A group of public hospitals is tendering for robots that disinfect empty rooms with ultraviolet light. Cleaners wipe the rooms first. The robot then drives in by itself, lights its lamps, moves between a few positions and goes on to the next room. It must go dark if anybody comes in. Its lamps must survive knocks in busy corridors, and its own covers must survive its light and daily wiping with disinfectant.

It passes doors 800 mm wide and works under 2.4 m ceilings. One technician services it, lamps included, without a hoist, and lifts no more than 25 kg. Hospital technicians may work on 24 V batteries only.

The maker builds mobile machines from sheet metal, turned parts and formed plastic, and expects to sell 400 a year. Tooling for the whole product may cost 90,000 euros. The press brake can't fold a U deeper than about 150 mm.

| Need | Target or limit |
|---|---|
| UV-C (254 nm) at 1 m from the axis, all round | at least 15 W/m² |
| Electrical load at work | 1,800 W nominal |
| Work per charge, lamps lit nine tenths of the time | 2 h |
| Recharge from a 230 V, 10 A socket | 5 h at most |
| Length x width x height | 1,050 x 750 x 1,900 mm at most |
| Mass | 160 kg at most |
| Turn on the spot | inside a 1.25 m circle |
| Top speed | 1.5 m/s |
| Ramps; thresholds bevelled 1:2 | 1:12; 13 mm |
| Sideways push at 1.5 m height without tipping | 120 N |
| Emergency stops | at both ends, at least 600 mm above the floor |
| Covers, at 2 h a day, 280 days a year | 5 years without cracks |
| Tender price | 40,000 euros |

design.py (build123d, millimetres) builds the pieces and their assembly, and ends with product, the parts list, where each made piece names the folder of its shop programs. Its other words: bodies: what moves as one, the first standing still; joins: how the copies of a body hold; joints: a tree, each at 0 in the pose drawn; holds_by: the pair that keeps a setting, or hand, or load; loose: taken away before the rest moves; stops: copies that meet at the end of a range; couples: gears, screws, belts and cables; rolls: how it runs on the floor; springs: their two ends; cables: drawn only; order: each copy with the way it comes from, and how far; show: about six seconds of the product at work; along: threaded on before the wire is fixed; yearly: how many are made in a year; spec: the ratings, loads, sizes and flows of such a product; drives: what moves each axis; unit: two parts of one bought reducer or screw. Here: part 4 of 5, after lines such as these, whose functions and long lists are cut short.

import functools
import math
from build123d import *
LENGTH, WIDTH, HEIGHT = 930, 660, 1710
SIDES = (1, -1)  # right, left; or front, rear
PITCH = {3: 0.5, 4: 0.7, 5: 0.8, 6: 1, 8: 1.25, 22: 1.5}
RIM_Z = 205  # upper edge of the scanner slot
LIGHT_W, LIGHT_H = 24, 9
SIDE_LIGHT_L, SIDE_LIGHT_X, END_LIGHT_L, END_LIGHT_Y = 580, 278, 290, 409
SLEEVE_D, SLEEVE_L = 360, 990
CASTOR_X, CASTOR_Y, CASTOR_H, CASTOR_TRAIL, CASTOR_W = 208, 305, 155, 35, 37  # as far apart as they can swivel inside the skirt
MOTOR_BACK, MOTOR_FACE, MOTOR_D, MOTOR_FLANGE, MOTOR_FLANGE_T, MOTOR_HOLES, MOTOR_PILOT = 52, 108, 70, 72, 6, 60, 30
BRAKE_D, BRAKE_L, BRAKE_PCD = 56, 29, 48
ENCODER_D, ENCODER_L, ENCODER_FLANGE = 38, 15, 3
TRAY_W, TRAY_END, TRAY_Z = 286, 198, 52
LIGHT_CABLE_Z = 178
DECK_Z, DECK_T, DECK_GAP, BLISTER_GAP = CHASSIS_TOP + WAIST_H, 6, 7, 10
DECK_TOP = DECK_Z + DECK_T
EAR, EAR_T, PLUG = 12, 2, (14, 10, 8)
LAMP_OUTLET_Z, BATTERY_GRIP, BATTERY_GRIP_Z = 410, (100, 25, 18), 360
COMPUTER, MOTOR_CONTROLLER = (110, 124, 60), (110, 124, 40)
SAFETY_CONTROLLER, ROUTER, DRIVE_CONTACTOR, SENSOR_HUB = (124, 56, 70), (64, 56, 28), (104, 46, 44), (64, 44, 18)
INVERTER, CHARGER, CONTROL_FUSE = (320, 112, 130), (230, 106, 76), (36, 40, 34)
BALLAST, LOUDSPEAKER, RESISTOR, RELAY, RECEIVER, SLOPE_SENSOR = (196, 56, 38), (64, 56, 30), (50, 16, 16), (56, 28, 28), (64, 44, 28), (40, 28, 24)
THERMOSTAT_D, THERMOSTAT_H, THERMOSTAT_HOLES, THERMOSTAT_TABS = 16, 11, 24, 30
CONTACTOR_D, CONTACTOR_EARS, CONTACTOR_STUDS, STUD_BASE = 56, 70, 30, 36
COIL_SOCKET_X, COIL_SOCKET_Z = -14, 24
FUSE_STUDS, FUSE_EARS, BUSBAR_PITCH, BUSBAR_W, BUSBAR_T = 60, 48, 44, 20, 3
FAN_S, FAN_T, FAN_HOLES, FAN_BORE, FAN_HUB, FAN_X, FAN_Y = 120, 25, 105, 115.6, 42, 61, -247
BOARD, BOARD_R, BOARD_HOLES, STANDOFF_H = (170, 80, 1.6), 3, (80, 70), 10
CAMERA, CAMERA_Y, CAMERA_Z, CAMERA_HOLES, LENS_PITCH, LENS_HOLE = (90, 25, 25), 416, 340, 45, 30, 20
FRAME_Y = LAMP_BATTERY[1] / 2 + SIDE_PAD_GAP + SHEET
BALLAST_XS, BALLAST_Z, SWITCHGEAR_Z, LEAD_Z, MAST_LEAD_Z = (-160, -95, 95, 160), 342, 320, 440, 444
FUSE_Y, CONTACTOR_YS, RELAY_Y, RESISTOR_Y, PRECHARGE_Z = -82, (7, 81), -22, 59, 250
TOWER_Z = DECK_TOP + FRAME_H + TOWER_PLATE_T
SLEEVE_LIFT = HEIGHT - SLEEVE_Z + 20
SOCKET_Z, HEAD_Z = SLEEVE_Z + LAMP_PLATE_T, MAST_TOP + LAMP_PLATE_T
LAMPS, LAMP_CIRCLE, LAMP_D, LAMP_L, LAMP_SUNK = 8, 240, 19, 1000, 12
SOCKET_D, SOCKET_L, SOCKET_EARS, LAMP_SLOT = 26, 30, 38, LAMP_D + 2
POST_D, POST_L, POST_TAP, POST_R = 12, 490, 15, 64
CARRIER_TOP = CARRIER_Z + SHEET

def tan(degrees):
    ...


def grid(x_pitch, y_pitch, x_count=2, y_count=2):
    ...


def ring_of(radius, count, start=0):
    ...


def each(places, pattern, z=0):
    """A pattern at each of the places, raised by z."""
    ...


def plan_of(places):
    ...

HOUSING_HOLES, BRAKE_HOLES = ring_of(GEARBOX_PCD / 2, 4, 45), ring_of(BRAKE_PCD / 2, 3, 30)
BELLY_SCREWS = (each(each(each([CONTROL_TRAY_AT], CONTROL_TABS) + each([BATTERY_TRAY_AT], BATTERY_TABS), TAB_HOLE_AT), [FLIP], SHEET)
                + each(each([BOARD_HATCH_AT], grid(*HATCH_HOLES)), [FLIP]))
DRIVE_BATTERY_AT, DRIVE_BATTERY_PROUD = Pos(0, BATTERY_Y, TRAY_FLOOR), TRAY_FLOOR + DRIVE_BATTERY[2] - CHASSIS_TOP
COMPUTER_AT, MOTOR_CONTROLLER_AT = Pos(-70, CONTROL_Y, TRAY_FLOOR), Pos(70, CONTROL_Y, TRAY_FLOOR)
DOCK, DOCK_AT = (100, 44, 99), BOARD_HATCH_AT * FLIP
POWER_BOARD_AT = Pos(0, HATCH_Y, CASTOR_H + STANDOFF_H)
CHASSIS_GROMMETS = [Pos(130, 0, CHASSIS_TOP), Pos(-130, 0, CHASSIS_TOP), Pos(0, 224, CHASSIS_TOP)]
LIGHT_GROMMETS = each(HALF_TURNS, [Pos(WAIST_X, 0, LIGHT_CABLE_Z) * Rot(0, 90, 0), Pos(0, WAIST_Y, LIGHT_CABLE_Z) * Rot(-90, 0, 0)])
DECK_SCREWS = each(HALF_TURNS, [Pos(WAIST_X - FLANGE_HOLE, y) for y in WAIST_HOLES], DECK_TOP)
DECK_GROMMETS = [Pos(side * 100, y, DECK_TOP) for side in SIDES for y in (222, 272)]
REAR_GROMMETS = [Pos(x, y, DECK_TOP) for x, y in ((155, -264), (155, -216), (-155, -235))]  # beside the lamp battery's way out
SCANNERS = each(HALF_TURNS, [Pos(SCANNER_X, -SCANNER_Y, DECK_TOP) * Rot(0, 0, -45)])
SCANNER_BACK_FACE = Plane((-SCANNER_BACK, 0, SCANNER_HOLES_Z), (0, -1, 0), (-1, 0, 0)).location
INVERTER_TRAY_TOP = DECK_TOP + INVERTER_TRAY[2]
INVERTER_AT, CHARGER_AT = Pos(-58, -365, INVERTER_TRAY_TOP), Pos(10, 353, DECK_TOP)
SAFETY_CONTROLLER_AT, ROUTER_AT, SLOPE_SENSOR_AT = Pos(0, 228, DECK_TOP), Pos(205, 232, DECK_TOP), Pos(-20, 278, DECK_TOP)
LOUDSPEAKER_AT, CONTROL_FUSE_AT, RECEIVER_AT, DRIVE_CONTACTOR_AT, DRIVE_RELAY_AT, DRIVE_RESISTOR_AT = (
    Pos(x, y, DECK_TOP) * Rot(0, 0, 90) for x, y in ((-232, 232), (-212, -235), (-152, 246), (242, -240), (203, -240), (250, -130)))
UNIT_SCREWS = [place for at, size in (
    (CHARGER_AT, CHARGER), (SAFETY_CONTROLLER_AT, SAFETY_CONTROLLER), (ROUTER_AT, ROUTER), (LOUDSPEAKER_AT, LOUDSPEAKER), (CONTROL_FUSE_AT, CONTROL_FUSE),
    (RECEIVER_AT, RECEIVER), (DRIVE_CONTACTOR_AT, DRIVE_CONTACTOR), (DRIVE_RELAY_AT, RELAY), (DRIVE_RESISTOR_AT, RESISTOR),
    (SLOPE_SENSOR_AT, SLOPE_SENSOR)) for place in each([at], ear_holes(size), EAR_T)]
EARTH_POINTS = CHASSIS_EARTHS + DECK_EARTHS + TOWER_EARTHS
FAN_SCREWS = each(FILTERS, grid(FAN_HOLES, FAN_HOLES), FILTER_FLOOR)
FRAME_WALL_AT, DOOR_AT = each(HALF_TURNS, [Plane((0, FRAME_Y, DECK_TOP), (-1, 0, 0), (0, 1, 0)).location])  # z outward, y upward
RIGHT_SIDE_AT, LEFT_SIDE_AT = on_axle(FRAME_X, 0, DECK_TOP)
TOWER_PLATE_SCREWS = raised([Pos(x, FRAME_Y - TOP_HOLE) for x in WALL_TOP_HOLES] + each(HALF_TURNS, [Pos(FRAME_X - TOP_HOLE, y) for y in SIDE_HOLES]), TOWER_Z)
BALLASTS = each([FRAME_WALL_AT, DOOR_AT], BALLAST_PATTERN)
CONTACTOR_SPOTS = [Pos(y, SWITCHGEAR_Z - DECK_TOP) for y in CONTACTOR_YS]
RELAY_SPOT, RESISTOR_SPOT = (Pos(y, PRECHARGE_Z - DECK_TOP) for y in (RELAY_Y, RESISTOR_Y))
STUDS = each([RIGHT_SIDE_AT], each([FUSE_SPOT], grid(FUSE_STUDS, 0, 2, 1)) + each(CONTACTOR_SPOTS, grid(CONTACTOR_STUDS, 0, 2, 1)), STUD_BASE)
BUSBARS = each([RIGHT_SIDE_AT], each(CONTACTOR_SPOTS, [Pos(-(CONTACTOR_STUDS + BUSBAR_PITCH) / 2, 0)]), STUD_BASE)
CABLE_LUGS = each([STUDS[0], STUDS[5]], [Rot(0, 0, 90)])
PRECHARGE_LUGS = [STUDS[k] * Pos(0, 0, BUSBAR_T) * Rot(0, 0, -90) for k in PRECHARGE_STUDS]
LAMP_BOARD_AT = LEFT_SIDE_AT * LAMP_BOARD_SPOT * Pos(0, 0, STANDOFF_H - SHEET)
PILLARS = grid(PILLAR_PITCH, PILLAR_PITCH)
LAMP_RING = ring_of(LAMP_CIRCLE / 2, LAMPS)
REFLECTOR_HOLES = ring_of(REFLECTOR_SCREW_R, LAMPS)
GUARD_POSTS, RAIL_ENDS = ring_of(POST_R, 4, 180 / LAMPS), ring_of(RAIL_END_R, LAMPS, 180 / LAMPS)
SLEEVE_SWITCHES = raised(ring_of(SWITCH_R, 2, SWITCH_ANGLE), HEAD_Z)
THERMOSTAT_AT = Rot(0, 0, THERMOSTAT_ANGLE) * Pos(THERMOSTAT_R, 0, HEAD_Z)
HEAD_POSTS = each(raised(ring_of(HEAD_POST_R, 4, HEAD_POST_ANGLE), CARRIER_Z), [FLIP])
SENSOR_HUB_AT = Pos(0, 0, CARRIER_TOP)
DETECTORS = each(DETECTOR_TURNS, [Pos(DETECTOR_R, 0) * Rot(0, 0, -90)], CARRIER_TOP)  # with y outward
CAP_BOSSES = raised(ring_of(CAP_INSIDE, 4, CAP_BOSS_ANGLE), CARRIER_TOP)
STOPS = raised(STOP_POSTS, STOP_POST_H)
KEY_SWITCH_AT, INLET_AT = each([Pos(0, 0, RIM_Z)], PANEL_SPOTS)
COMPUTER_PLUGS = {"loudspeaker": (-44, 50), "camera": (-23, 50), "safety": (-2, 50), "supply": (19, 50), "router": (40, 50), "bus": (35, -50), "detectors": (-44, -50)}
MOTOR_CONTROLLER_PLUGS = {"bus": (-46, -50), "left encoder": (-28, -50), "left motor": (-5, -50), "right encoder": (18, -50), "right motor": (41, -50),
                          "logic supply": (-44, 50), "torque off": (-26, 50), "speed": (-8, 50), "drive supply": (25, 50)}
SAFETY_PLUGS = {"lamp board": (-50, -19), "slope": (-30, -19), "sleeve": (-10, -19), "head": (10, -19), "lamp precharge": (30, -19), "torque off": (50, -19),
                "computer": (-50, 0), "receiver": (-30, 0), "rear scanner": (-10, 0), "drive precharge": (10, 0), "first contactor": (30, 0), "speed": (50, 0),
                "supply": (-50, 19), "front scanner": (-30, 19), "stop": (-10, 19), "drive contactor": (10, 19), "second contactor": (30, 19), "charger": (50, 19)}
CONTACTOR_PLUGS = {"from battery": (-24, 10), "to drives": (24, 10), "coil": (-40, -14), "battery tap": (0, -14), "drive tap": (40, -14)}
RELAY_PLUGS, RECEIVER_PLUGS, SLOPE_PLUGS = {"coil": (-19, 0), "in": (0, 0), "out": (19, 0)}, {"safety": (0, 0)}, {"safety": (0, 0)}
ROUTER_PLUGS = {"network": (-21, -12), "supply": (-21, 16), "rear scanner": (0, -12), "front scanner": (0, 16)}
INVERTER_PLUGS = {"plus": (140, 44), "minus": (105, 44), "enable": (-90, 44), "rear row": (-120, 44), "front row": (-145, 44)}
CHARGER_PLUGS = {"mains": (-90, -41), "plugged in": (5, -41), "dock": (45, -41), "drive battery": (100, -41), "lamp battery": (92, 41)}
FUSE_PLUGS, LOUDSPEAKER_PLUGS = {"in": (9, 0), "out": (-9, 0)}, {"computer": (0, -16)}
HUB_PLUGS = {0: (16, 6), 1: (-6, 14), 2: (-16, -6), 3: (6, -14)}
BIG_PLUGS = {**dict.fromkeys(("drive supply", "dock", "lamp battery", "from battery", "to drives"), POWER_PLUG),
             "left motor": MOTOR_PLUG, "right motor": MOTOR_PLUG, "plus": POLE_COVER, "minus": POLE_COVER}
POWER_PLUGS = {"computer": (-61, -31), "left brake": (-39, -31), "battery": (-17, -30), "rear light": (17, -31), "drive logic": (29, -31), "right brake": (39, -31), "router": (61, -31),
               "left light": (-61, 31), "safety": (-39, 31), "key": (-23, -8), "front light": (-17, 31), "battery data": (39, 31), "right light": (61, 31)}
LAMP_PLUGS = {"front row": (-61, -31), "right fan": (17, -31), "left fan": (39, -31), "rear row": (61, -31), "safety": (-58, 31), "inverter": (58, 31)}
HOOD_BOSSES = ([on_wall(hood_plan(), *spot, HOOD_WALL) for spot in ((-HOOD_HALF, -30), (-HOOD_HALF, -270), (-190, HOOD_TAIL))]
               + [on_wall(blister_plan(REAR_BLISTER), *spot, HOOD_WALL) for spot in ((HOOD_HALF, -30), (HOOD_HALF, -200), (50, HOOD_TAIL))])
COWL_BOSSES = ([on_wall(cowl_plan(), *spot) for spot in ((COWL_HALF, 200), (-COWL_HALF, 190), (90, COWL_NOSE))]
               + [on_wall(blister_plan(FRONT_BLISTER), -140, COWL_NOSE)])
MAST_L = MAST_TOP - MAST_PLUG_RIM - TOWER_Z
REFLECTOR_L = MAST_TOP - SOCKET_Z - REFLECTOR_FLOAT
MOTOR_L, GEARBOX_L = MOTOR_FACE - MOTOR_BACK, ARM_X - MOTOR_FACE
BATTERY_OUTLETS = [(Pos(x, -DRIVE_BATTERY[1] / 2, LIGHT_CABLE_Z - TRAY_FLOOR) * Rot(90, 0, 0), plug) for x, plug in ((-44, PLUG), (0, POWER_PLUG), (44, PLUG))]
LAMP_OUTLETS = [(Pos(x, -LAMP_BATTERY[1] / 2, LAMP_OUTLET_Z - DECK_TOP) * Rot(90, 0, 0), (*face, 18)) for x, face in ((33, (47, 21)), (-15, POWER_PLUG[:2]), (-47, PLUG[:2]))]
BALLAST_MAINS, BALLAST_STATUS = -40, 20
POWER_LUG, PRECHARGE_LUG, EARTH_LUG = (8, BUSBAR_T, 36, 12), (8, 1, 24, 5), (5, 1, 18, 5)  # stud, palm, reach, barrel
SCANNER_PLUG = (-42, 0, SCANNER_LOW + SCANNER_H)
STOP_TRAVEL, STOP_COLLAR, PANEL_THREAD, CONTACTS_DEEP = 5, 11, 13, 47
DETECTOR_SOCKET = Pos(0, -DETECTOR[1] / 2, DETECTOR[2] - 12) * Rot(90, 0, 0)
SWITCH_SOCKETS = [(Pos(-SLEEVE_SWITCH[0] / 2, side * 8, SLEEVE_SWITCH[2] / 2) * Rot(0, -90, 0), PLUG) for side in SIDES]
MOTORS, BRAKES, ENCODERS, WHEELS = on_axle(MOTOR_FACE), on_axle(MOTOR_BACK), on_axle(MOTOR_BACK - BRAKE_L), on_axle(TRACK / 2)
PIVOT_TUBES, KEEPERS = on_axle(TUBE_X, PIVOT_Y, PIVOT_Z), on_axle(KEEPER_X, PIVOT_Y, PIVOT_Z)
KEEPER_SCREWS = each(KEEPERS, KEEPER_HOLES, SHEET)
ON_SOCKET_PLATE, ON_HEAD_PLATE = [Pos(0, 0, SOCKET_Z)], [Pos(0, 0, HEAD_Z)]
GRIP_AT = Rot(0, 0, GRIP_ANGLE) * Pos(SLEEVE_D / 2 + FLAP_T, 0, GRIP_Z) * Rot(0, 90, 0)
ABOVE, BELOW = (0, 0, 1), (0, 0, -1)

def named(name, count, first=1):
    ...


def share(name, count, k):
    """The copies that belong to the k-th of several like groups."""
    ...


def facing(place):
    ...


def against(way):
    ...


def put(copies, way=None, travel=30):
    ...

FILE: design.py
def round_corner(step, further):
    """The same step, with a second move that leads out into the open."""
    return {"put": step["put"], "path": [list(Vector(step["from"]) * step["travel"]), list(further)]}


def along_axes(name, places, travel=30):
    """One step for each direction in which these copies go in."""
    ways = [facing(place) for place in places]
    return [put([f"{name}-{k}" for k, own in enumerate(ways, 1) if own == way], way, travel) for way in dict.fromkeys(ways)]


def aside(name, steps, way, travel):
    return [{"group": name, "steps": steps}, put("@" + name, way, travel)]


def drive_unit_steps(k, side):
    outer, inner = (side, 0, 0), (-side, 0, 0)

    def own(*names):
        return [f"{name}-{k}" for name in names]

    return aside(f"drive unit {k}", [
        put(own("Swing arm")), put(own("Pivot tube"), outer, 50), put(own("Spring seat"), ABOVE),
        put(f"Pivot bush-{2 * k - 1}", inner), put(f"Pivot bush-{2 * k}", outer),
        put(own("Spring guide"), ABOVE), put(own("Guide screw, thread lock"), ABOVE),
        put(own("Bearing housing"), outer),
        *aside(f"wheel shaft {k}", [
            put(own("Wheel shaft")),
            put([f"Bearing inner ring-{2 * k - 1}", f"Bearing outer ring-{2 * k - 1}"], inner, 60),
            put([f"Bearing inner ring-{2 * k}", f"Bearing outer ring-{2 * k}"], outer, 60),
            put(own("Gearbox key"), ABOVE)], outer, 90),
        put(own("Gearbox case", "Gearbox sun", "Gearbox carrier"), inner, 40),
        put(own("Bearing cap"), outer, 40), put(share("Housing screw, thread lock", 4, k), outer, 70),
        put(own("Motor stator", "Motor rotor"), inner), put(share("Motor screw, thread lock", 4, k), inner),
        put(own("Brake body", "Brake disc"), inner, 50), put(own("Encoder body", "Encoder disc"), inner), put(share("Brake screw, thread lock", 3, k), inner, 50),
        put(own("Hub spacer"), outer, 40), put(own("Wheel key"), ABOVE),
        *aside(f"wheel {k}", [put(own("Wheel hub")), {"put": own("Tyre"), "in_place": "poured"}], outer, 60),  # the tyre is injected round the hub
        put(own("Wheel washer"), outer), put(own("Wheel screw, thread lock"), outer),
        put(own("Wheel spring"), ABOVE)], BELOW, 160)


def bonded_bosses(name, places, first, first_insert):
    return [*[put(f"{name}-{first + k}", against(tuple(place.x_axis.direction)), 10) for k, place in enumerate(places)],
            put(named("Threaded insert", len(places), first_insert), BELOW)]


def stop_steps(k):
    """A stop is built into its post, which is then screwed on from inside the cover."""
    up, down = facing(STOPS[k - 1]), against(facing(STOPS[k - 1]))
    return [*aside(f"stop {k}", [
        put(f"Stop post-{k}"), put([f"Emergency stop body-{k}", f"Emergency stop button-{k}"], up),
        put(f"Emergency stop nut-{k}", down, 60), put(f"Emergency stop contacts-{k}", down, 60)], up, 60),
        put(share("Stop post screw, nylon patch", 4, k), down)]


def drawn_out(name, steps, *moves):
    """A group, and the moves by which it leaves the finished robot for service."""
    return [{"group": name, "steps": steps}, {"put": ["@" + name], "path": [list(move) for move in moves]}]


def panel_steps(panel, place, top_nuts, others):
    return [put(panel), put(top_nuts, BELOW, 10), put(others, against(facing(place)), 15)]


def ballast_steps(panel, k):
    return [put(share("Electronic ballast", 4, k), facing(panel)), put(share("Frame unit screw, thread lock", 8, k), facing(panel), 70)]


def earth_steps(count, first):
    return [put(named(name, count, first), ABOVE) for name in ("Earth terminal", "Earth screw")]


def lamp_cage_steps():
    """The cage is built on the bench, where a driver reaches both plates from outside, and is then lowered over the mast."""
    return aside("lamp cage", [
        put("Socket plate-1"), put("Mast seal-1", ABOVE), put(named("Socket gasket", LAMPS), ABOVE), put(named("Lamp socket", LAMPS), ABOVE, 40), put(named("Socket screw", 2 * LAMPS), ABOVE),
        put(named("Guard post", 4), ABOVE), put(named("Guard screw, thread lock", 4), BELOW), put("Guard ring-1", ABOVE), put(named("Guard screw, thread lock", 4, 5), ABOVE),
        *[step for k, place in enumerate(REFLECTOR_HOLES, 1) for step in (
            *aside(f"reflector {k}", [put(f"Reflector-{k}"), round_corner(put(f"Reflector clinch nut-{k}", ABOVE, 10), place.x_axis.direction * -30)], ABOVE, REFLECTOR_L + 10),
            put(f"Reflector foot screw, thread lock-{k}", BELOW))],
        put(named("Reflector grommet", LAMPS), ABOVE),
        *[put(f"Guard rail-{k}", tuple(place.x_axis.direction), 50) for k, place in enumerate(RAIL_ENDS, 1)], put(named("Rail screw, thread lock", LAMPS), BELOW),
        put("Head plate-1", ABOVE), put(share("Rail screw, thread lock", LAMPS, 2), ABOVE), put(named("Reflector top screw, thread lock", LAMPS), ABOVE),
        put("Head grommet-1", ABOVE), *[put([f"Sleeve switch-{k}", f"Sleeve switch lever-{k}"], ABOVE, 40) for k in (1, 2)], put("Tower thermostat-1", ABOVE),
        put(named("Sleeve switch screw, thread lock", 4) + named("Thermostat screw", 2), ABOVE)], ABOVE, MAST_L)


def head_steps():
    """The head lifts off whole for a change of lamps, after four screws under the head plate and two plugs."""
    return [*aside("head", [
        put("Sensor carrier-1"), put(named("Carrier clinch nut M4", 10), BELOW), put(named("Carrier clinch nut M6", 4), ABOVE),
        put(named("Radar window", 4), BELOW), put(named("Head standoff", 4), BELOW),
        put(["Head junction box-1", *named("Person detector", 4)], ABOVE), put(named("Junction box screw", 2) + named("Detector screw", 8), ABOVE, 60),
        *aside("head cap", [put("Head cap-1"), *bonded_bosses("Cap boss", CAP_BOSSES, 1, 11)], ABOVE, 80), put(named("Head cap screw", 4), BELOW, 40)], ABOVE, 80),
        *[round_corner(put(f"Head screw, thread lock-{k}", BELOW, 20), place.x_axis.direction * 60) for k, place in enumerate(HEAD_POSTS, 1)]]


# Chassis and arms are coated after their last weld; the control tray, the hatch and the covers are plugged in before they are closed
ORDER = [
    put("Chassis plate-1"), put(named("Weld nut", 16), ABOVE), put(named("Pivot lug", 4), BELOW),
    *[step for k in (1, 2) for step in aside(f"waist side {k}", [put(f"Waist side-{k}"), put(share("Deck clinch nut", 4, k), BELOW, 50)], ABOVE, 30)],
    put(named("Waist end", 2), ABOVE, 60),
    *along_axes("Chassis grommet", CHASSIS_GROMMETS), *along_axes("Waist grommet", LIGHT_GROMMETS),
    *[round_corner(put(share("Cable saddle", 2, k), (side, 0, 0)), (0, 0, 60)) for k, side in enumerate(SIDES, 1)], *earth_steps(1, 1),
    put(named("Rubber buffer", 4), BELOW), put(named("Spring guide", 2, 3), BELOW), put(named("Guide screw, thread lock", 2, 3), BELOW),
    *[step for k, side in enumerate(SIDES, 1) for step in drive_unit_steps(k, side)],
    *along_axes("Pivot pin", KEEPERS, 80), put(named("Pin keeper", 2), ABOVE, 10), *along_axes("Keeper screw, thread lock", KEEPER_SCREWS),
    *[put([f"Castor plate-{k}", f"Castor fork-{k}", f"Castor wheel-{k}"], BELOW) for k in range(1, 5)],
    *[round_corner(put(share("Castor bolt, thread lock", 2, k), BELOW, 18), (20 * (-1) ** k, 0, -CASTOR_H)) for k in range(1, 9)],
    *[step for k in (1, 2) for step in aside(f"drive battery strap {k}", [put(f"Drive battery strap-{k}"), put(f"Strap pad-{k}", BELOW, 60)], ABOVE, 60)],
    put(named("Strap screw, thread lock", 4), ABOVE),
    # With the skirts off, trays and hatch go in and out between the castors while the robot stands on its wheels; the battery is plugged in from below, once its tray is up
    *drawn_out("battery tray", [put("Battery tray-1"), put("Drive battery-1", ABOVE, 110)], (0, 0, 2 - TRAY_Z), (0, -LENGTH / 2, 0)),
    *drawn_out("control tray", [put("Control tray-1"), put(named("Tray clinch nut", 8), BELOW), put(["Computer-1", "Motor controller-1"], ABOVE, 110),
                                put(named("Base unit screw, thread lock", 8), ABOVE, 110)], (0, 0, 5 - TRAY_Z), (0, LENGTH / 2, 0)),
    *drawn_out("board hatch", [put("Board hatch-1"), put(["Dock collector-1", *named("Dock pad", 2)], BELOW), put(named("Base unit screw, thread lock", 2, 9), BELOW),
                               put(named("Hexagon standoff", 6), ABOVE), put("Power board-1", ABOVE), put(named("Board screw", 6), ABOVE)], (0, 0, 10 - TRAY_Z), (0, LENGTH / 4, 0)),
    put(named("Belly screw, thread lock", len(BELLY_SCREWS)), BELOW),
    put("Deck-1", ABOVE), *along_axes("Deck screw, thread lock", DECK_SCREWS), *along_axes("Deck grommet", DECK_GROMMETS), *along_axes("Rear deck grommet", REAR_GROMMETS),
    *[step for k, place in enumerate(each(SCANNERS, [SCANNER_BACK_FACE]), 1) for step in aside(f"scanner {k}", [
        put(f"Scanner bracket-{k}"), put([f"Safety laser scanner-{k}", f"Scanner window-{k}"], against(facing(place))),
        put(share("Scanner screw, thread lock", 4, k), facing(place))], ABOVE, 80)],
    put("Camera bracket-1", ABOVE), put(named("Bracket screw, thread lock", 6), ABOVE), put("Depth camera-1", (0, 1, 0)), put(named("Camera screw", 2), (0, -1, 0)),
    put(named("Lamp battery strap", 2), ABOVE), put(named("Strap screw, thread lock", 4, 5), ABOVE),
    *aside("frame wall", panel_steps("Frame wall-1", FRAME_WALL_AT, named("Clinch nut M6", 3), named("Clinch nut M4", 8) + named("Side pad", 2)), ABOVE, 280),
    put(named("Frame screw, thread lock", 3), ABOVE), put("Frame grommet-1", facing(FRAME_WALL_AT)), *ballast_steps(FRAME_WALL_AT, 1),
    put(["Charger-1", "Safety controller-1", "Wireless router-1", "Loudspeaker-1", "Control fuse-1", "Safety radio receiver-1", "Slope sensor-1", "Drive contactor-1", "Precharge relay-2",
         "Precharge resistor-2"], ABOVE, 280), put(named("Deck unit screw, nylon patch", len(UNIT_SCREWS), 5), ABOVE),
    *aside("right frame side", panel_steps("Right frame side-1", RIGHT_SIDE_AT, named("Clinch nut M6", 2, 4), named("Clinch nut M4", 10, 17)), ABOVE, 280),
    *aside("left frame side", panel_steps("Left frame side-1", LEFT_SIDE_AT, named("Clinch nut M6", 2, 6), named("Clinch standoff", 6)), ABOVE, 280),
    put(named("Frame screw, thread lock", 4, 4), ABOVE),
    put(["Main fuse-1", *named("Lamp contactor", 2), "Precharge relay-1", "Precharge resistor-1"], facing(RIGHT_SIDE_AT)),
    put(named("Frame unit screw, thread lock", 10, 17), facing(RIGHT_SIDE_AT), 100),
    *along_axes("Busbar", BUSBARS), *along_axes("Ring terminal", CABLE_LUGS), *along_axes("Precharge terminal", PRECHARGE_LUGS), *along_axes("Stud nut", STUDS),
    put("Lamp control board-1", facing(LEFT_SIDE_AT)), put(named("Board screw", 6, 7), facing(LEFT_SIDE_AT)),
    *[put(share("Cable saddle", 2, k), (side, 0, 0)) for k, side in enumerate(SIDES, 3)], *earth_steps(5, 2),
    put("Tower plate-1", ABOVE), *along_axes("Tower plate screw, thread lock", TOWER_PLATE_SCREWS), put("Tower grommet-1", ABOVE), *earth_steps(1, 7),
    *aside("mast", [put("Mast-1"), put("Mast foot-1", BELOW), put("Mast top-1", ABOVE)], ABOVE, 30), put(named("Mast screw, thread lock", 6), ABOVE),
    put(named("Pillar", 4), ABOVE), put("Foot ring-1", ABOVE, MAST_L), *lamp_cage_steps(), put(named("Plate screw, thread lock", 4, 5), ABOVE),
    *[round_corner(put(f"Plate screw, thread lock-{k}", ABOVE), place.position / 2) for k, place in enumerate(PILLARS, 1)],
    *aside("cowl", [put("Cowl-1"), *bonded_bosses("Cover boss", COWL_BOSSES, 7, 7), put("Crown shield-1", ABOVE), put("Tower seal-1", ABOVE, 60),
                    *stop_steps(1),
                    put("Main switch-1", facing(KEY_SWITCH_AT)), put("Main switch nut-1", against(facing(KEY_SWITCH_AT))), put("Main switch contacts-1", against(facing(KEY_SWITCH_AT))),
                    put("Charging inlet-1", facing(INLET_AT)), put("Inlet nut-1", against(facing(INLET_AT)))], ABOVE, HEIGHT - RIM_Z),
    # The lamp battery slides in from behind, with tower and cowl in place
    put("Lamp battery-1", facing(DOOR_AT), 600),
    *drawn_out("battery door", [put("Battery door-1"), put(named("Clinch nut M4", 8, 9) + named("Side pad", 2, 3), against(facing(DOOR_AT)), 15),
                                *ballast_steps(DOOR_AT, 2)], (0, -10, 0), (-WIDTH, 0, 0)),
    put(named("Battery door screw, thread lock", 3), facing(DOOR_AT)), round_corner(put(named("Frame screw, thread lock", 3, 8), ABOVE, 130), (0, -LENGTH / 2, 0)),
    *drawn_out("inverter tray", [put("Inverter tray-1"), put("Inverter-1", ABOVE), put(named("Deck unit screw, nylon patch", 4), ABOVE),
                                 *[put([f"Fan frame-{k}", f"Fan rotor-{k}"], ABOVE) for k in (1, 2)],
                                 put(named("Fan filter", 2), ABOVE), *along_axes("Fan screw", FAN_SCREWS, 40), put(named("Filter lid", 2), ABOVE)], (0, 0, 5), (0, -300, 0)),
    put(named("Inverter tray screw, thread lock", 4), ABOVE),
    # The hood is the service cover: it draws out rearward from under the cowl and steps past the scanner, which bares filters, fuses, the inverter and the lamp battery's plugs
    *drawn_out("hood", [put("Hood-1"), *bonded_bosses("Cover boss", HOOD_BOSSES, 1, 1), *stop_steps(2)], (0, -150, 0), (0, 0, 12), (15, 0, 0), (0, -LENGTH / 2, 0)),
    *[round_corner(put(f"Cover {name}-{k}", BELOW), place.x_axis.direction * 80) for k, place in enumerate(HOOD_BOSSES + COWL_BOSSES, 1) for name in ("washer", "screw")],
    *[put(share("Skirt spacer", 4, k), (side, -side, 0), 200) for k, side in enumerate(SIDES, 1)],
    *[step for k, side in enumerate(SIDES, 1) for step in aside(f"skirt {k}", [
        put(f"Skirt-{k}"), put(share("Skirt rivet nut", 4, k), BELOW), put([f"Side status light-{k}", f"End status light-{k}"], ABOVE)], (side, -side, 0), 200)],
    put(named("Skirt screw", 8), BELOW),
    # A lamp is lifted over the guard ring and taken out between two rails, with its top under 2.2 m
    *[step for k, place in enumerate(LAMP_RING, 1) for step in drawn_out(
        f"lamp {k}", [put(f"UVC lamp-{k}"), put(f"Socket V-ring-{k}", BELOW, 40)], (0, 0, POST_L + 30), place.x_axis.direction * 80)],
    put(named("Lamp grommet", LAMPS), ABOVE), *head_steps(),
    # The sleeve's layers are wrapped and bonded on a drum, and sewn while it is open
    *aside("sleeve", [put("Sleeve liner-1"), put("Sleeve pad-1", ABOVE, SLEEVE_L), put("Sleeve cover-1", ABOVE, SLEEVE_L), put("Sleeve zip-1", ABOVE, SLEEVE_L),
                      put("Sleeve flap-1", facing(GRIP_AT)), put("Sleeve grip-1", facing(GRIP_AT))], ABOVE, SLEEVE_LIFT),
]


# ---------------------------------------------------------------- Wiring

POWER, MINUS, MAINS, SIGNAL, SAFE, NETWORK, LAMP_LEAD, EARTH = (f"{colour} plastic" for colour in ("red", "black", "orange", "grey", "yellow", "blue", "white", "green"))


def point(place, x=0, y=0, z=0):
    return (place * Pos(x, y, z)).position


def lid_sockets(place, size, plugs):
    return {name: point(place, x, y, size[2] + BIG_PLUGS.get(name, PLUG)[2]) for name, (x, y) in plugs.items()}


def board_sockets(place, plugs):
    return {name: point(place, x, y, BOARD[2]) for name, (x, y) in plugs.items()}


def barrels(lugs, size, beyond=0):
    _, _, reach, barrel = size
    return [point(lug, reach + beyond, 0, barrel / 2 + 0.5) for lug in lugs]


def over(spot, z):
    return Vector(spot.X, spot.Y, z)


def hop(start, z, *rest):
    """Straight up or down to the level z, across by way of any (x, y) corners, and up or down again to the last point."""
    *corners, end = rest
    start, end = Vector(start), Vector(end)
    return [start, over(start, z), *[(x, y, z) for x, y in corners], over(end, z), end]


def through_deck(start, low, hole, high, end, under=(), above=()):
    """From a socket in the chassis, through a grommet of the deck, to a socket above it."""
    return hop(start, low, *under, (*hole, DECK_Z))[:-1] + hop((*hole, DECK_Z), high, *above, end)[1:]


def cable(d, finish, *corners, arm=None, on_arm=0):
    """A cable along straight runs, bent at 3.2 diameters; its first points may ride on a swing arm."""
    corners = [Vector(corner) for corner in corners]
    ways = [(b - a).normalized() for a, b in zip(corners, corners[1:])]
    stations = [(corners[0], ways[0])]
    for corner, before, after in zip(corners[1:], ways, ways[1:]):
        set_back = 3.2 * d * tan(before.get_angle(after) / 2)
        stations += [(corner - before * set_back, before), (corner + after * set_back, after)] * (set_back > 0.01)
    stations.append((corners[-1], ways[-1]))
    return {"d": d, "finish": finish, "through": [[arm if k < on_arm else "frame", [round(v, 1) for v in at], [round(v, 3) for v in way]] for k, (at, way) in enumerate(stations)]}


def twin(d, across, *corners):
    """A plus and a minus core side by side; across is the way from one to the other at the start."""
    corners = [Vector(corner) for corner in corners]
    ways = [(b - a).normalized() for a, b in zip(corners, corners[1:])]
    shifts = [Vector(across) * (d + 0.5) / 2]
    for before, after in zip(ways, ways[1:] + ways[-1:]):
        mitre = before + after
        shifts.append(shifts[-1] - before * (shifts[-1].dot(mitre) / before.dot(mitre)))
    return [cable(d, colour, *[corner + shift * side for corner, shift in zip(corners, shifts)]) for colour, side in zip((POWER, MINUS), SIDES)]

def wiring():
    computer, controller = lid_sockets(COMPUTER_AT, COMPUTER, COMPUTER_PLUGS), lid_sockets(MOTOR_CONTROLLER_AT, MOTOR_CONTROLLER, MOTOR_CONTROLLER_PLUGS)
    safety, router = lid_sockets(SAFETY_CONTROLLER_AT, SAFETY_CONTROLLER, SAFETY_PLUGS), lid_sockets(ROUTER_AT, ROUTER, ROUTER_PLUGS)
    inverter, charger = lid_sockets(INVERTER_AT, INVERTER, INVERTER_PLUGS), lid_sockets(CHARGER_AT, CHARGER, CHARGER_PLUGS)
    fuse, loudspeaker = lid_sockets(CONTROL_FUSE_AT, CONTROL_FUSE, FUSE_PLUGS), lid_sockets(LOUDSPEAKER_AT, LOUDSPEAKER, LOUDSPEAKER_PLUGS)
    hub, receiver = lid_sockets(SENSOR_HUB_AT, SENSOR_HUB, HUB_PLUGS), lid_sockets(RECEIVER_AT, RECEIVER, RECEIVER_PLUGS)
    slope = lid_sockets(SLOPE_SENSOR_AT, SLOPE_SENSOR, SLOPE_PLUGS)
    contactor = lid_sockets(DRIVE_CONTACTOR_AT, DRIVE_CONTACTOR, CONTACTOR_PLUGS)
    lamp_relay, drive_relay = (lid_sockets(place, RELAY, RELAY_PLUGS) for place in (RIGHT_SIDE_AT * RELAY_SPOT, DRIVE_RELAY_AT))
    lamp_resistor, drive_resistor = ([[point(place, end * (RESISTOR[0] / 2 + lead), 0, 10) for lead in (0, 12)] for end in SIDES] for place in (RIGHT_SIDE_AT * RESISTOR_SPOT, DRIVE_RESISTOR_AT))
    power, lamp = board_sockets(POWER_BOARD_AT, POWER_PLUGS), board_sockets(LAMP_BOARD_AT, LAMP_PLUGS)
    low, sideways, lengthways = LIGHT_CABLE_Z, (1, 0, 0), (0, 1, 0)
    to_controls, to_drives, from_charger = (point(DRIVE_BATTERY_AT * place, z=plug[2]) for place, plug in BATTERY_OUTLETS)
    to_lamps, lamp_charge, lamp_data = (point(Pos(0, 0, DECK_TOP) * place, z=plug[2]) for place, plug in LAMP_OUTLETS)
    lamp_plus, lamp_minus = (to_lamps + (side * 11, 0, 0) for side in SIDES)
    switches = [[[point(switch * place, z=plug[2] + lead) for lead in (0, 16)] for place, plug in SWITCH_SOCKETS] for switch in SLEEVE_SWITCHES]
    tabs = [[point(THERMOSTAT_AT, 0, side * (THERMOSTAT_TABS / 2 + lead), THERMOSTAT_H) for lead in (10, 0)] for side in SIDES]
    light_x, light_y = SIDE_LIGHT_X - LIGHT_W / 2, END_LIGHT_Y - LIGHT_W / 2
    (fuse_lug, outlet_lug), (before_second, after_second) = barrels(CABLE_LUGS, POWER_LUG), barrels(PRECHARGE_LUGS, PRECHARGE_LUG)
    feed, onward, _ = plan_of(REAR_GROMMETS)
    on_chassis, for_inlet, for_charger, for_chassis, for_tower, for_inverter, on_tower = zip(barrels(EARTH_POINTS, EARTH_LUG), barrels(EARTH_POINTS, EARTH_LUG, 22))
    coils = [point(RIGHT_SIDE_AT * spot, COIL_SOCKET_X, CONTACTOR_D / 2 + 4, COIL_SOCKET_Z) for spot in CONTACTOR_SPOTS]
    mains, status = ([[point(ballast, x, side * 12, BALLAST[2] + 6) for side in SIDES] for ballast in BALLASTS] for x in (BALLAST_MAINS, BALLAST_STATUS))
    (rear_data, rear_safe), (front_data, front_safe) = ([point(scanner * Pos(SCANNER_PLUG), 0, end * side * 8, PLUG[2]) for side in SIDES] for scanner, end in zip(SCANNERS, SIDES))
    row_y, mains_z, status_z = mains[0][0].Y, mains[0][0].Z, status[0][0].Z
    fan_y, fan_z = FAN_Y + FAN_S / 2, INVERTER_TRAY_TOP + 2.5

    def off_board(name, x):
        return lamp[name], (x, lamp[name].Y, lamp[name].Z)

    def up_the_mast(x, y, top):
        """From in front of the frame wall, through its grommet and over the lamp battery."""
        z = MAST_LEAD_Z + 7 + y
        return (x, FRAME_Y + 20, z), (x, y, z), (x, y, top)

    cables = []
    for name, side, motor, brake, encoder in zip(("right", "left"), SIDES, MOTORS, BRAKES, ENCODERS):
        gland = point(motor, 0, MOTOR_D / 2 + 8, -MOTOR_L + 28)
        cables += [
            cable(8, MAINS, gland, *hop((side * 137, 0, gland.Z), 192, controller[f"{name} motor"]), arm=f"{name} arm", on_arm=1),
            cable(4, SIGNAL, *hop(point(encoder, 0, ENCODER_D / 2 + 6, -9), 128, (side * 123, 6, 0))[:-1], *hop((side * 123, 6, 0), 178, controller[f"{name} encoder"])[1:],
                  arm=f"{name} arm", on_arm=3),
            cable(3, POWER, *hop(point(brake, 0, BRAKE_D / 2 + 4, -BRAKE_L / 2), 123, (side * 128, -10, 0))[:-1],
                  *hop((side * 128, -10, 0), 200, (side * 152, -10), (side * 152, 190), (side * 39, 190), power[f"{name} brake"])[1:], arm=f"{name} arm", on_arm=3),
            cable(5, SIGNAL, (side * light_x, 0, low), (side * 184, 0, low), (side * 184, 305, low), (side * 140, 310, 188), over(power[f"{name} light"], 188), power[f"{name} light"]),
        ]
    cables += [
        # Drive battery, contactor, motor controller and power board
        *twin(6.5, sideways, to_drives, (0, feed[1], low), (*feed, low), *hop((*feed, 0), 317, contactor["from battery"])[1:]),
        *twin(6.5, lengthways, *hop(contactor["to drives"], 317, (*onward, 0))[:-1],
              *hop((*onward, 0), 182, (170, -150), (170, controller["drive supply"].Y), controller["drive supply"])[1:]),
        cable(4, POWER, *hop(contactor["battery tap"], 282, drive_relay["in"])),
        cable(3, POWER, *drive_resistor[0], *hop(drive_resistor[0][1], 264, (212, -180), drive_relay["out"])[1:]),
        cable(3, POWER, *drive_resistor[1], *hop(drive_resistor[1][1], 280, contactor["drive tap"])[1:]),
        *twin(3.6, sideways, to_controls, (to_controls.X, -231, low), (-151, -231, low), *hop((-151, -231, 0), 275, fuse["in"])[1:]),
        *twin(3.6, lengthways, *hop(fuse["out"], 275, (-159, -238, 0))[:-1],
              *hop((-159, -238, 0), 192, (-170, -200), (-170, 202), (-17, 202, 0))[1:-1], *hop((-17, 235, 0), 203, power["battery"])[1:]),
        cable(6, POWER, *hop(power["key"], 202, (-94, 266, 0))[:2], (-94, 266, 188), (-94, 266, 400), point(KEY_SWITCH_AT, 5, 0, -CONTACTS_DEEP - 40), point(KEY_SWITCH_AT, 5, 0, -CONTACTS_DEEP)),
        cable(4, POWER, *hop(power["computer"], 182, computer["supply"])),
        cable(3, POWER, *hop(power["drive logic"], 200, controller["logic supply"])),
        cable(4, SIGNAL, *hop(computer["bus"], 145, controller["bus"])),
        cable(5, SIGNAL, (0, light_y, low), (0, 356, low), over(power["front light"], 218), power["front light"]),
        cable(5, SIGNAL, (0, -light_y, low), (0, -345, low), (90, -345, low), *hop((130, -345, 0), 193, (172, -300), (172, 200), (17, 200), power["rear light"])[1:]),
        # Charging
        cable(7, MAINS, point(INLET_AT, 0, -3, -24), point(INLET_AT, 0, -3, -124), over(charger["mains"], 330), charger["mains"]),
        *twin(6.5, sideways, point(DOCK_AT, 0, DOCK[1] / 2, 40), *through_deck((0, 224, point(DOCK_AT, z=40).Z), 180, (94, 272), 352, charger["dock"])),
        *twin(4, sideways, from_charger, (from_charger.X, -214, low), (155, -214, 170), (155, 255, 170), (109, 272, low), *hop((109, 272, 0), 320, charger["drive battery"])[1:]),
        *twin(6.5, sideways, lamp_charge, (lamp_charge.X, -200, LAMP_OUTLET_Z), (60, -200, 443), (222, -200, 443), (222, 260, 443), over(charger["lamp battery"], 400), charger["lamp battery"]),
        cable(5, SIGNAL, lamp_data, (lamp_data.X, -190, LAMP_OUTLET_Z), (10, -190, 457), (218, -190, 457), (218, 170, 457), (108, 222, 457), (108, 222, 400), (108, 230, 350),
              *hop((108, 230, 0), 194, power["battery data"])[1:]),
        # Earth
        cable(3.5, EARTH, *for_inlet, over(for_inlet[1], 300), point(INLET_AT, 0, 40, -44), point(INLET_AT, 0, 5, -44), point(INLET_AT, 0, 5, -24)),
        cable(3.5, EARTH, *for_charger, over(for_charger[1], 257), (point(CHARGER_AT).X + CHARGER[0] / 2, for_charger[1].Y, 257)),
        cable(3.5, EARTH, *for_chassis, *hop(for_chassis[1], 250, (-151, -240, on_chassis[1].Z))[1:], *on_chassis[::-1]),
        cable(3.5, EARTH, *for_tower, over(for_tower[1], on_tower[0].Z), on_tower[0]),
        cable(3.5, EARTH, *for_inverter, over(for_inverter[1], 300), (-200, -285, 300), (-200, point(INVERTER_AT).Y + INVERTER[1] / 2, 300)),
        # Safety circuit
        cable(5, POWER, *through_deck(power["safety"], 188, (-101, 281), 315, safety["supply"], above=[(-70, 281)])),
        cable(5, NETWORK, *through_deck(computer["safety"], 180, (-92, 218), 315, safety["computer"])),
        cable(4, SAFE, *through_deck(controller["torque off"], 170, (90, 222), 315, safety["torque off"])),
        cable(5, SAFE, *through_deck(controller["speed"], 169, (97, 212), 328, safety["speed"])),
        cable(4, SAFE, *hop(contactor["coil"], 432, (226, -200), (226, safety["drive contactor"].Y), safety["drive contactor"])),
        cable(4, SAFE, drive_relay["coil"], over(drive_relay["coil"], 268), (216, -282, 300), *hop((216, -282, 0), 432, (216, safety["drive precharge"].Y), safety["drive precharge"])[1:]),
        cable(4, SAFE, lamp_relay["coil"], lamp_relay["coil"] + (16, 0, 0), lamp_relay["coil"] + (16, 0, 30), (210, -31, 280),
              *hop((210, -31, 0), 423, (210, safety["lamp precharge"].Y), safety["lamp precharge"])[1:]),
        cable(4, SAFE, *hop(receiver["safety"], 330, (-90, 240), safety["receiver"])),
        cable(4, SAFE, *hop(charger["plugged in"], 318, safety["charger"])),
        cable(6, SAFE, *hop(front_safe, 345, (-115, 295), (-60, 285), safety["front scanner"])),
        cable(6, SAFE, *hop(rear_safe, 455, (228, -200), (228, 236), (60, 236), safety["rear scanner"])),
        cable(5, SAFE, point(STOPS[0], 5, 0, -CONTACTS_DEEP), point(STOPS[0], 5, 0, -CONTACTS_DEEP - 50), over(safety["stop"], 400), safety["stop"]),
        cable(5, SAFE, point(STOPS[1], 5, 0, -CONTACTS_DEEP), point(STOPS[1], 5, 0, -CONTACTS_DEEP - 43), (-215, -260, 500), (-215, 215, 500),
              point(STOPS[0], -5, 0, -CONTACTS_DEEP - 50), point(STOPS[0], -5, 0, -CONTACTS_DEEP)),
        cable(4, SAFE, *hop(slope["safety"], 312, (-20, 226), safety["slope"])),
        cable(5, SIGNAL, *off_board("safety", -236), (-236, 205, lamp["safety"].Z), over(safety["lamp board"], lamp["safety"].Z), safety["lamp board"]),
        *[cable(4, SAFE, coil, over(coil, 370), *hop((x, coil.Y, 0), 423, (x, safety[name].Y), safety[name])[1:])
          for name, x, coil in (("first contactor", 219, coils[0]), ("second contactor", 228, coils[1]))],
        cable(6, SAFE, safety["head"], over(safety["head"], MAST_LEAD_Z + 7), *up_the_mast(4, 0, CARRIER_TOP - PLUG[2])),
        cable(4, NETWORK, *hop(computer["detectors"], 170, (-135, 120), (-135, 231), (-99, 231, 0))[:-1], (-99, 231, MAST_LEAD_Z + 7), *up_the_mast(-5, 0, CARRIER_TOP - PLUG[2])),
        cable(4, SAFE, safety["sleeve"], over(safety["sleeve"], MAST_LEAD_Z), *up_the_mast(-1, -4.5, HEAD_Z + 18), *switches[1][0][::-1]),
        *[cable(4, SAFE, *socket, *tab) for socket, tab in zip((switches[1][1], switches[0][0]), tabs)],
        *[cable(4, SAFE, *hop(hub[k], plug.Z, plug)[:2], plug) for k, plug in enumerate(point(place * DETECTOR_SOCKET, z=PLUG[2]) for place in DETECTORS)],
        # Network, camera and loudspeaker
        cable(5, NETWORK, *through_deck(computer["router"], 185, (108, 216), 272, router["network"], under=[(20, 186), (85, 186)])),
        cable(3, POWER, *through_deck(power["router"], 195, (96, 230), 285, router["supply"], above=[(110, 250)])),
        cable(5, NETWORK, *hop(rear_data, 455, (238, -200), (238, 120, 0))[:-1], (238, 170, 380), over(router["rear scanner"], 380), router["rear scanner"]),
        cable(5, NETWORK, *hop(front_data, 370, (-130, 345), (150, 345), router["front scanner"])),
        cable(4, NETWORK, *hop(computer["camera"], 180, (-101, 213, 0))[:-1], (-101, 213, CAMERA_Z + 20), (-110, 240, CAMERA_Z + 20), (-101, 340, CAMERA_Z + 20), (-80, CAMERA_Y + 12, CAMERA_Z),
              (-CAMERA[0] / 2, CAMERA_Y + 12, CAMERA_Z)),
        cable(4, NETWORK, *through_deck(computer["loudspeaker"], 180, (-110, 221), 275, loudspeaker["computer"])),
        # Lamp battery, fuse, contactors and inverter, 25 mm2, and the precharge branch
        cable(9, POWER, lamp_plus, (lamp_plus.X, -215, LAMP_OUTLET_Z), *hop((fuse_lug.X, -215, 0), LAMP_OUTLET_Z, fuse_lug)[1:]),
        cable(9, POWER, *hop(outlet_lug, LEAD_Z, (238, 0), (238, -215), inverter["plus"])),
        cable(9, MINUS, lamp_minus, *hop((lamp_minus.X, -215, 0), LAMP_OUTLET_Z, inverter["minus"])[1:]),
        cable(3, POWER, before_second, over(before_second, 272), lamp_relay["in"] + (22, 0, 0), lamp_relay["in"]),
        cable(3, POWER, *lamp_resistor[1], (lamp_relay["out"].X + 11, lamp_resistor[1][1].Y, PRECHARGE_Z), lamp_relay["out"] + (11, 0, 0), lamp_relay["out"]),
        cable(3, POWER, *lamp_resistor[0], over(after_second, PRECHARGE_Z + 10), after_second),
        # Ballasts: 230 V is looped along each row; the lamp-on contacts have a loop of their own to the lamp control board
        cable(7, MAINS, *hop(inverter["rear row"], 385, (-225, -250, 0))[:-1], (-225, -row_y, mains_z), mains[4][0]),
        cable(7, MAINS, *hop(inverter["front row"], 402, (-240, -280), (-240, 125), (-250, row_y, mains_z)), mains[3][1]),
        *[cable(d, colour, loop[k][1], loop[k + 1][0]) for d, colour, loop in ((7, MAINS, mains), (3, SIGNAL, status)) for k in (0, 1, 2, 4, 5, 6)],
        *[cable(3, SIGNAL, *off_board(f"{name} row", -226), (-226, end * 130, status_z), (-226, end * row_y, status_z), socket)
          for name, end, socket in (("front", 1, status[3][1]), ("rear", -1, status[4][0]))],
        *[cable(6, LAMP_LEAD, *hop(point(ballast, BALLAST[0] / 2 + PLUG[2], 16, 26), TOWER_Z + 24, (point(socket).X, point(ballast, z=9).Y), point(socket, z=-SOCKET_L)))
          for ballast, socket in zip(BALLASTS, each(ON_SOCKET_PLATE, LAMP_RING))],
        # Lamp control board: fans and the inverter's enable input
        *[core for name, x, y, side in (("right fan", -232, -168, 1), ("left fan", -238, -177, -1)) for core in twin(
            2, lengthways, *off_board(name, x), (x, lamp[name].Y, fan_z), (x, y, fan_z), (side * 15, y, fan_z), (side * 15, fan_y, fan_z))],
        cable(3, SIGNAL, *off_board("inverter", -226), (-226, -210, lamp["inverter"].Z), over(inverter["enable"], lamp["inverter"].Z), inverter["enable"]),
    ]
    return cables


# ---------------------------------------------------------------- Product

def made(folder, material, finish, **words):
    return {"folder": folder, "material": material, "finish": finish, **words}


def bought(name, material, finish, grams, *threads, **words):
    return {"bought": name, "material": material, "finish": finish, "grams": grams, **words, **({"threads": [t for group in threads for t in group]} if threads else {})}


def threads(d, places, start, end, male=False):
    return [{"male": male, "d": d, "pitch": PITCH[d], "from": list(point(place, z=start)), "to": list(point(place, z=end))} for place in places]


STEEL, SHAFT_STEEL, STAINLESS, FREE_STAINLESS = "mild steel S235", "steel C45", "stainless steel 304", "stainless steel 303"
PLATE_ALLOY, SHEET_ALLOY, MIRROR_ALLOY = "aluminium 6061-T6", "aluminium 5052-H32", "aluminium 1050-H14"
LIT_COVER = "ASA"  # for covers in the lamps' direct light: it has no butadiene to embrittle under a scratch
WHITE, BLACK, VIOLET = "#ececea paint", "black paint", "#9a4dff plastic"
CASTOR = "apparatus swivel castor 125 x 37, non-marking polyurethane, plate 100 x 85, 200 kg"
MOTOR = "brushless motor 24 V 220 W, 3500 rpm, 0.6 N m, peak 1.4 N m, Hall sensors, 72 flange, rear shaft"
GEARBOX = "planetary gearbox 62 mm, two stages, 15:1, 25 N m, keyed hollow output 14 with lip seal"
BRAKE = "spring-applied motor brake with the light spring set, 0.4 N m, 24 V 9 W, bore 8 with flat"  # 96 N at the tyre, which keeps rolling down to a friction of 0.3
ENCODER = "incremental kit encoder with aluminium flange, 1024 lines, bore 8, 5 V"
SCANNER = "safety laser scanner 270 degrees, 24 V 6 W, 102 x 105 x 152"
FAN = "axial fan with brushless motor, 120 x 120 x 25, 24 V 4 W, 135 m3/h"
STOP = "emergency stop with 40 mm mushroom head for a 22 mm hole, twist release, 2 NC"
KEY_SWITCH = "panel key switch 22 mm, 3 positions, maintained, 2 NO, 10 A"  # run, off, push by hand; drawn without its key and its turn
INLET = "circular panel inlet 22 mm, 2 poles and earth, 250 V 10 A"
COLLECTOR = "charging collector, two sprung contacts, 60 A"
LIMIT_SWITCH = "safety limit switch in a metal case, roller lever with spring return, 2 NC with positive opening, 120 C"
FILTER = "filter cassette with mat and clip-on lid, 120 x 120 x 12"  # drawn without its mat and its clips
HERE = [Pos()]
DRIVES = list(zip((1, 2), ("right", "left"), SIDES))
CASTOR_NAMES = [f"{end} {side} castor" for end in ("front", "rear") for side in ("right", "left")]
FAN_NAMES = ("right fan", "left fan")
LEVER_NAMES = ("front sleeve switch", "rear sleeve switch")
STOP_NAMES = ("front stop", "rear stop")
SLEEVE_PIECES = [f"Sleeve {name}-1" for name in ("liner", "pad", "cover", "zip", "flap", "grip")]

product = {
    "name": "UV-C disinfection mobile robot",
    "yearly": 400,
    "pieces": {
        # The white of hood, cowl and head cap is a UV-C barrier: air-drying PVDF fluoropolymer paint filled with rutile, opaque at 254 nm, on all outer faces and cut edges
        "Hood": made("hood", LIT_COVER, WHITE),
        "Cowl": made("cowl", LIT_COVER, WHITE),
        "Skirt": made("skirt", "ABS", WHITE),
        "Head cap": made("head_cap", LIT_COVER, WHITE),
        "Cover boss": made("cover_boss", "ABS", "white plastic"),
        "Cap boss": made("cap_boss", "ABS", "white plastic"),
        "Crown shield": made("crown_shield", STAINLESS, "chrome"),  # mirror-polished, not plated
        "Stop post": made("stop_post", PLATE_ALLOY, "aluminium"),  # bedded in silicone sealant
        "Sleeve cover": made("sleeve_cover", "fabric", "#ececea fabric"),
        "Sleeve flap": made("sleeve_flap", "fabric", "#ececea fabric"),
        "Sleeve grip": made("sleeve_grip", "fabric", "#ececea fabric"),
        "Sleeve pad": made("sleeve_pad", "foam", "white foam"),
        "Sleeve liner": made("sleeve_liner", "PET", "white plastic"),
        "Chassis plate": made("chassis_plate", STEEL, BLACK),
        "Battery tray": made("battery_tray", STEEL, BLACK),
        "Control tray": made("control_tray", STEEL, BLACK),
        "Board hatch": made("board_hatch", STEEL, BLACK),
        "Waist side": made("waist_side", STEEL, BLACK),
        "Waist end": made("waist_end", STEEL, BLACK),
        "Pivot lug": made("pivot_lug", STEEL, BLACK),
        "Deck": made("deck", PLATE_ALLOY, BLACK),
        "Inverter tray": made("inverter_tray", PLATE_ALLOY, "aluminium"),
        "Drive battery strap": made("drive_battery_strap", STEEL, "zinc steel"),
        "Lamp battery strap": made("lamp_battery_strap", STEEL, "zinc steel"),
        "Scanner bracket": made("scanner_bracket", STEEL, "zinc steel"),
        "Camera bracket": made("camera_bracket", STEEL, "zinc steel"),
        "Swing arm": made("swing_arm", STEEL, "zinc steel"),
        "Pivot tube": made("pivot_tube", STEEL, "zinc steel"),
        "Spring seat": made("spring_seat", STEEL, "zinc steel"),
        "Pivot pin": made("pivot_pin", FREE_STAINLESS, "stainless steel"),
        "Pin keeper": made("pin_keeper", STEEL, "zinc steel"),
        "Spring guide": made("spring_guide", PLATE_ALLOY, "aluminium"),
        "Wheel spring": made("wheel_spring", "spring steel", "blackened steel"),
        "Bearing housing": made("bearing_housing", PLATE_ALLOY, "aluminium"),
        "Bearing cap": made("bearing_cap", STEEL, "zinc steel"),
        "Wheel shaft": made("wheel_shaft", SHAFT_STEEL, "blackened steel"),
        "Hub spacer": made("hub_spacer", FREE_STAINLESS, "stainless steel"),
        "Wheel hub": made("wheel_hub", PLATE_ALLOY, "aluminium"),
        "Tyre": made("tyre", "TPU", "dark grey rubber"),
        "Frame wall": made("frame_wall", SHEET_ALLOY, "aluminium"),
        "Battery door": made("battery_door", SHEET_ALLOY, "aluminium"),
        "Right frame side": made("right_frame_side", SHEET_ALLOY, "aluminium"),
        "Left frame side": made("left_frame_side", SHEET_ALLOY, "aluminium"),
        "Tower plate": made("tower_plate", PLATE_ALLOY, "aluminium"),
        "Busbar": made("busbar", "copper", "copper"),
        "Mast": made("mast", PLATE_ALLOY, "aluminium"),
        "Mast foot": made("mast_foot", PLATE_ALLOY, "aluminium"),
        "Mast top": made("mast_top", PLATE_ALLOY, "aluminium"),
        "Foot ring": made("foot_ring", STAINLESS, "chrome"),  # mirror-polished, not plated
        "Socket plate": made("socket_plate", PLATE_ALLOY, "aluminium"),
        "Head plate": made("head_plate", PLATE_ALLOY, "black anodised aluminium"),
        "Socket gasket": made("socket_gasket", "silicone", "grey rubber"),
        "Sensor carrier": made("sensor_carrier", SHEET_ALLOY, "aluminium"),
        "Radar window": made("radar_window", "silicone", "grey rubber"),
        "Guard ring": made("guard_ring", PLATE_ALLOY, "aluminium"),
        "Guard post": made("guard_post", PLATE_ALLOY, "aluminium"),
        "Guard rail": made("guard_rail", PLATE_ALLOY, "aluminium"),
        "Reflector": made("reflector", MIRROR_ALLOY, "polished aluminium"),
        "Power board": made("power_board", "FR4", "green"),
        "Lamp control board": made("lamp_board", "FR4", "green"),

        "Castor plate": bought(CASTOR, "zinc steel", "zinc steel", 304),
        "Castor fork": bought(CASTOR, "zinc steel", "blackened steel", 430),
        "Castor wheel": bought(CASTOR, "rubber", "dark grey rubber", 358),  # a polyurethane tread on a polyamide core with ball bearings
        "Motor stator": bought(MOTOR, "steel", BLACK, 1050, threads(3, BRAKE_HOLES, -MOTOR_L, -MOTOR_L + 9)),
        "Motor rotor": bought(MOTOR, "steel", "steel", 310),
        "Gearbox case": bought(GEARBOX, "steel", "steel", 880, threads(5, HOUSING_HOLES, GEARBOX_L, GEARBOX_L - 13), threads(4, grid(MOTOR_HOLES, MOTOR_HOLES), 0, 10)),
        "Gearbox sun": bought(GEARBOX, "steel", "steel", 40),
        "Gearbox carrier": bought(GEARBOX, "steel", "steel", 290),
        "Brake body": bought(BRAKE, STEEL, "zinc steel", 305),
        "Brake disc": bought(BRAKE, "steel hub, aluminium disc with linings", "black linings", 25),
        "Encoder body": bought(ENCODER, "aluminium", "black anodised aluminium", 45),
        "Encoder disc": bought(ENCODER, "aluminium", "aluminium", 4),
        "Bearing inner ring": {"bought": "BEARING 6004"},
        "Bearing outer ring": {"bought": "BEARING 6004"},
        "Gearbox key": bought("round-ended key DIN 6885 A, 5 x 5 x 20", SHAFT_STEEL, "steel", 3.7),
        "Wheel key": bought("round-ended key DIN 6885 A, 6 x 6 x 20", SHAFT_STEEL, "steel", 5.3),
        "Wheel washer": bought("shaft end washer M8, 30 x 3, zinc steel", "zinc steel", "zinc steel", 15),
        "Pivot bush": bought("flanged plain bush 12 x 14 x 12, flange 20, plastic", "PA6", "dark grey plastic", 1),
        "Rubber buffer": bought("polyurethane stop buffer 20 x 15, 90 Shore A, one stud M6 x 8", "TPU", "black rubber", 12, threads(6, HERE, 0, 8, True)),
        "Drive battery": bought("lithium-ion battery 24 V 40 Ah with BMS protection, thermistor, 60 A fuse and fused charging socket", "ABS", "#28324a plastic", 8000),
        "Lamp battery": bought("lithium iron phosphate battery 25.6 V 120 Ah with BMS protection, thermistor, 120 A socket, fused charging socket and RS-485 port with enable input and fused auxiliary output",
                               "ABS", "#28324a plastic", 29000),
        "Strap pad": bought("self-adhesive EPDM sponge strip 30 x 8, cut to 110", "foam", "black foam", 4),
        "Side pad": bought("self-adhesive EPDM sponge strip 30 x 12, cut to 110", "foam", "black foam", 6),
        "Computer": bought("fanless industrial computer with inertial sensor, 24 V 25 W", "aluminium", "dark grey paint", 1000),
        "Motor controller": bought("two-channel brushless controller 24 V, 2 x 30 A, with isolated logic supply input, CAN, safe torque off, buffered encoder and Hall outputs", "aluminium", "aluminium", 600),
        "Drive contactor": bought("two-pole DC contactor 60 A with mirror contact and voltage taps, coil 24 V 4 W", "PA6", "black plastic", 400),
        "Control fuse": bought("blade fuse 7.5 A 32 V in a plug-through holder", "PA6", "black plastic", 45),
        "Safety controller": bought("modular safety controller PL e with test pulses and speed monitor for two axes, 24 V 8 W", "PC", "yellow plastic", 550),
        "Loudspeaker": bought("cased loudspeaker with amplifier, USB 5 V 2.5 W", "ABS", "black plastic", 110),
        "Wireless router": bought("industrial Wi-Fi router 12 V 5 W, two aerials", "ABS", "dark grey plastic", 160),
        "Safety radio receiver": bought("safety radio receiver PL d for a door unit and a remote stop, outputs open when the link is lost, 24 V 2 W", "PC", "yellow plastic", 120),
        "Slope sensor": bought("two-axis safety slope sensor PL d, 24 V 1 W", "PA6", "black plastic", 60),
        "Inverter": bought("sine inverter 24 V to 230 V, 2000 VA, with enable input, soft start, overload cut-out and 30 mA residual current breaker", "aluminium", "#2f5f9e paint", 5200),
        "Charger": bought("battery charger 230 V 6 A to two isolated 24 V outputs of 33 A and 12 A, with dock input, fuse and mains-present contact", "aluminium", "aluminium", 2700),
        "Electronic ballast": bought("electronic ballast 230 V for one 180 W amalgam lamp, with lamp-on relay contact isolated to 4 kV, and thermal cut-out", "aluminium", "aluminium", 620),
        "Lamp contactor": bought("sealed DC contactor 150 A with mirror contact, coil 24 V 4 W with suppressor", "PA6", "black plastic", 330,
                                 threads(8, ring_of(CONTACTOR_STUDS / 2, 2), STUD_BASE, STUD_BASE + 15, True)),
        "Main fuse": bought("bolt-down fuse 100 A 58 V in its holder", "PA6", "black plastic", 160, threads(8, grid(FUSE_STUDS, 0, 2, 1), STUD_BASE, STUD_BASE + 15, True)),
        "Ring terminal": bought("tubular cable lug 25 mm2, M8", "copper", "tin", 14),
        "Precharge resistor": bought("aluminium-housed wirewound resistor 47 ohm, 50 W", "aluminium", "aluminium", 32),
        "Precharge relay": bought("cased relay with force-guided contacts, 2 NO and 1 NC, 6 A, with 3 A fuse, coil 24 V 0.5 W", "PA6", "black plastic", 55),
        "Precharge terminal": bought("ring terminal 1.5 mm2, M8", "copper", "tin", 4),
        "Earth terminal": bought("serrated ring terminal 2.5 mm2, M5", "copper", "tin", 2),
        "Dock collector": bought(COLLECTOR, "PA6", "black plastic", 420),
        "Dock pad": bought(COLLECTOR, "copper", "copper", 57),  # sprung in the collector, drawn fixed
        "Main switch": bought(KEY_SWITCH, "PA6", "black plastic", 30, threads(22, HERE, -PANEL_THREAD, -0.5, True)),
        "Main switch nut": bought(KEY_SWITCH, "PA6", "grey plastic", 4, threads(22, HERE, -6, 0)),
        "Main switch contacts": bought(KEY_SWITCH, "PA6", "grey plastic", 28),
        "Charging inlet": bought(INLET, "PA6", "black plastic", 22, threads(22, HERE, -PANEL_THREAD, -0.5, True)),
        "Inlet nut": bought(INLET, "PA6", "grey plastic", 4, threads(22, HERE, -6, 0)),
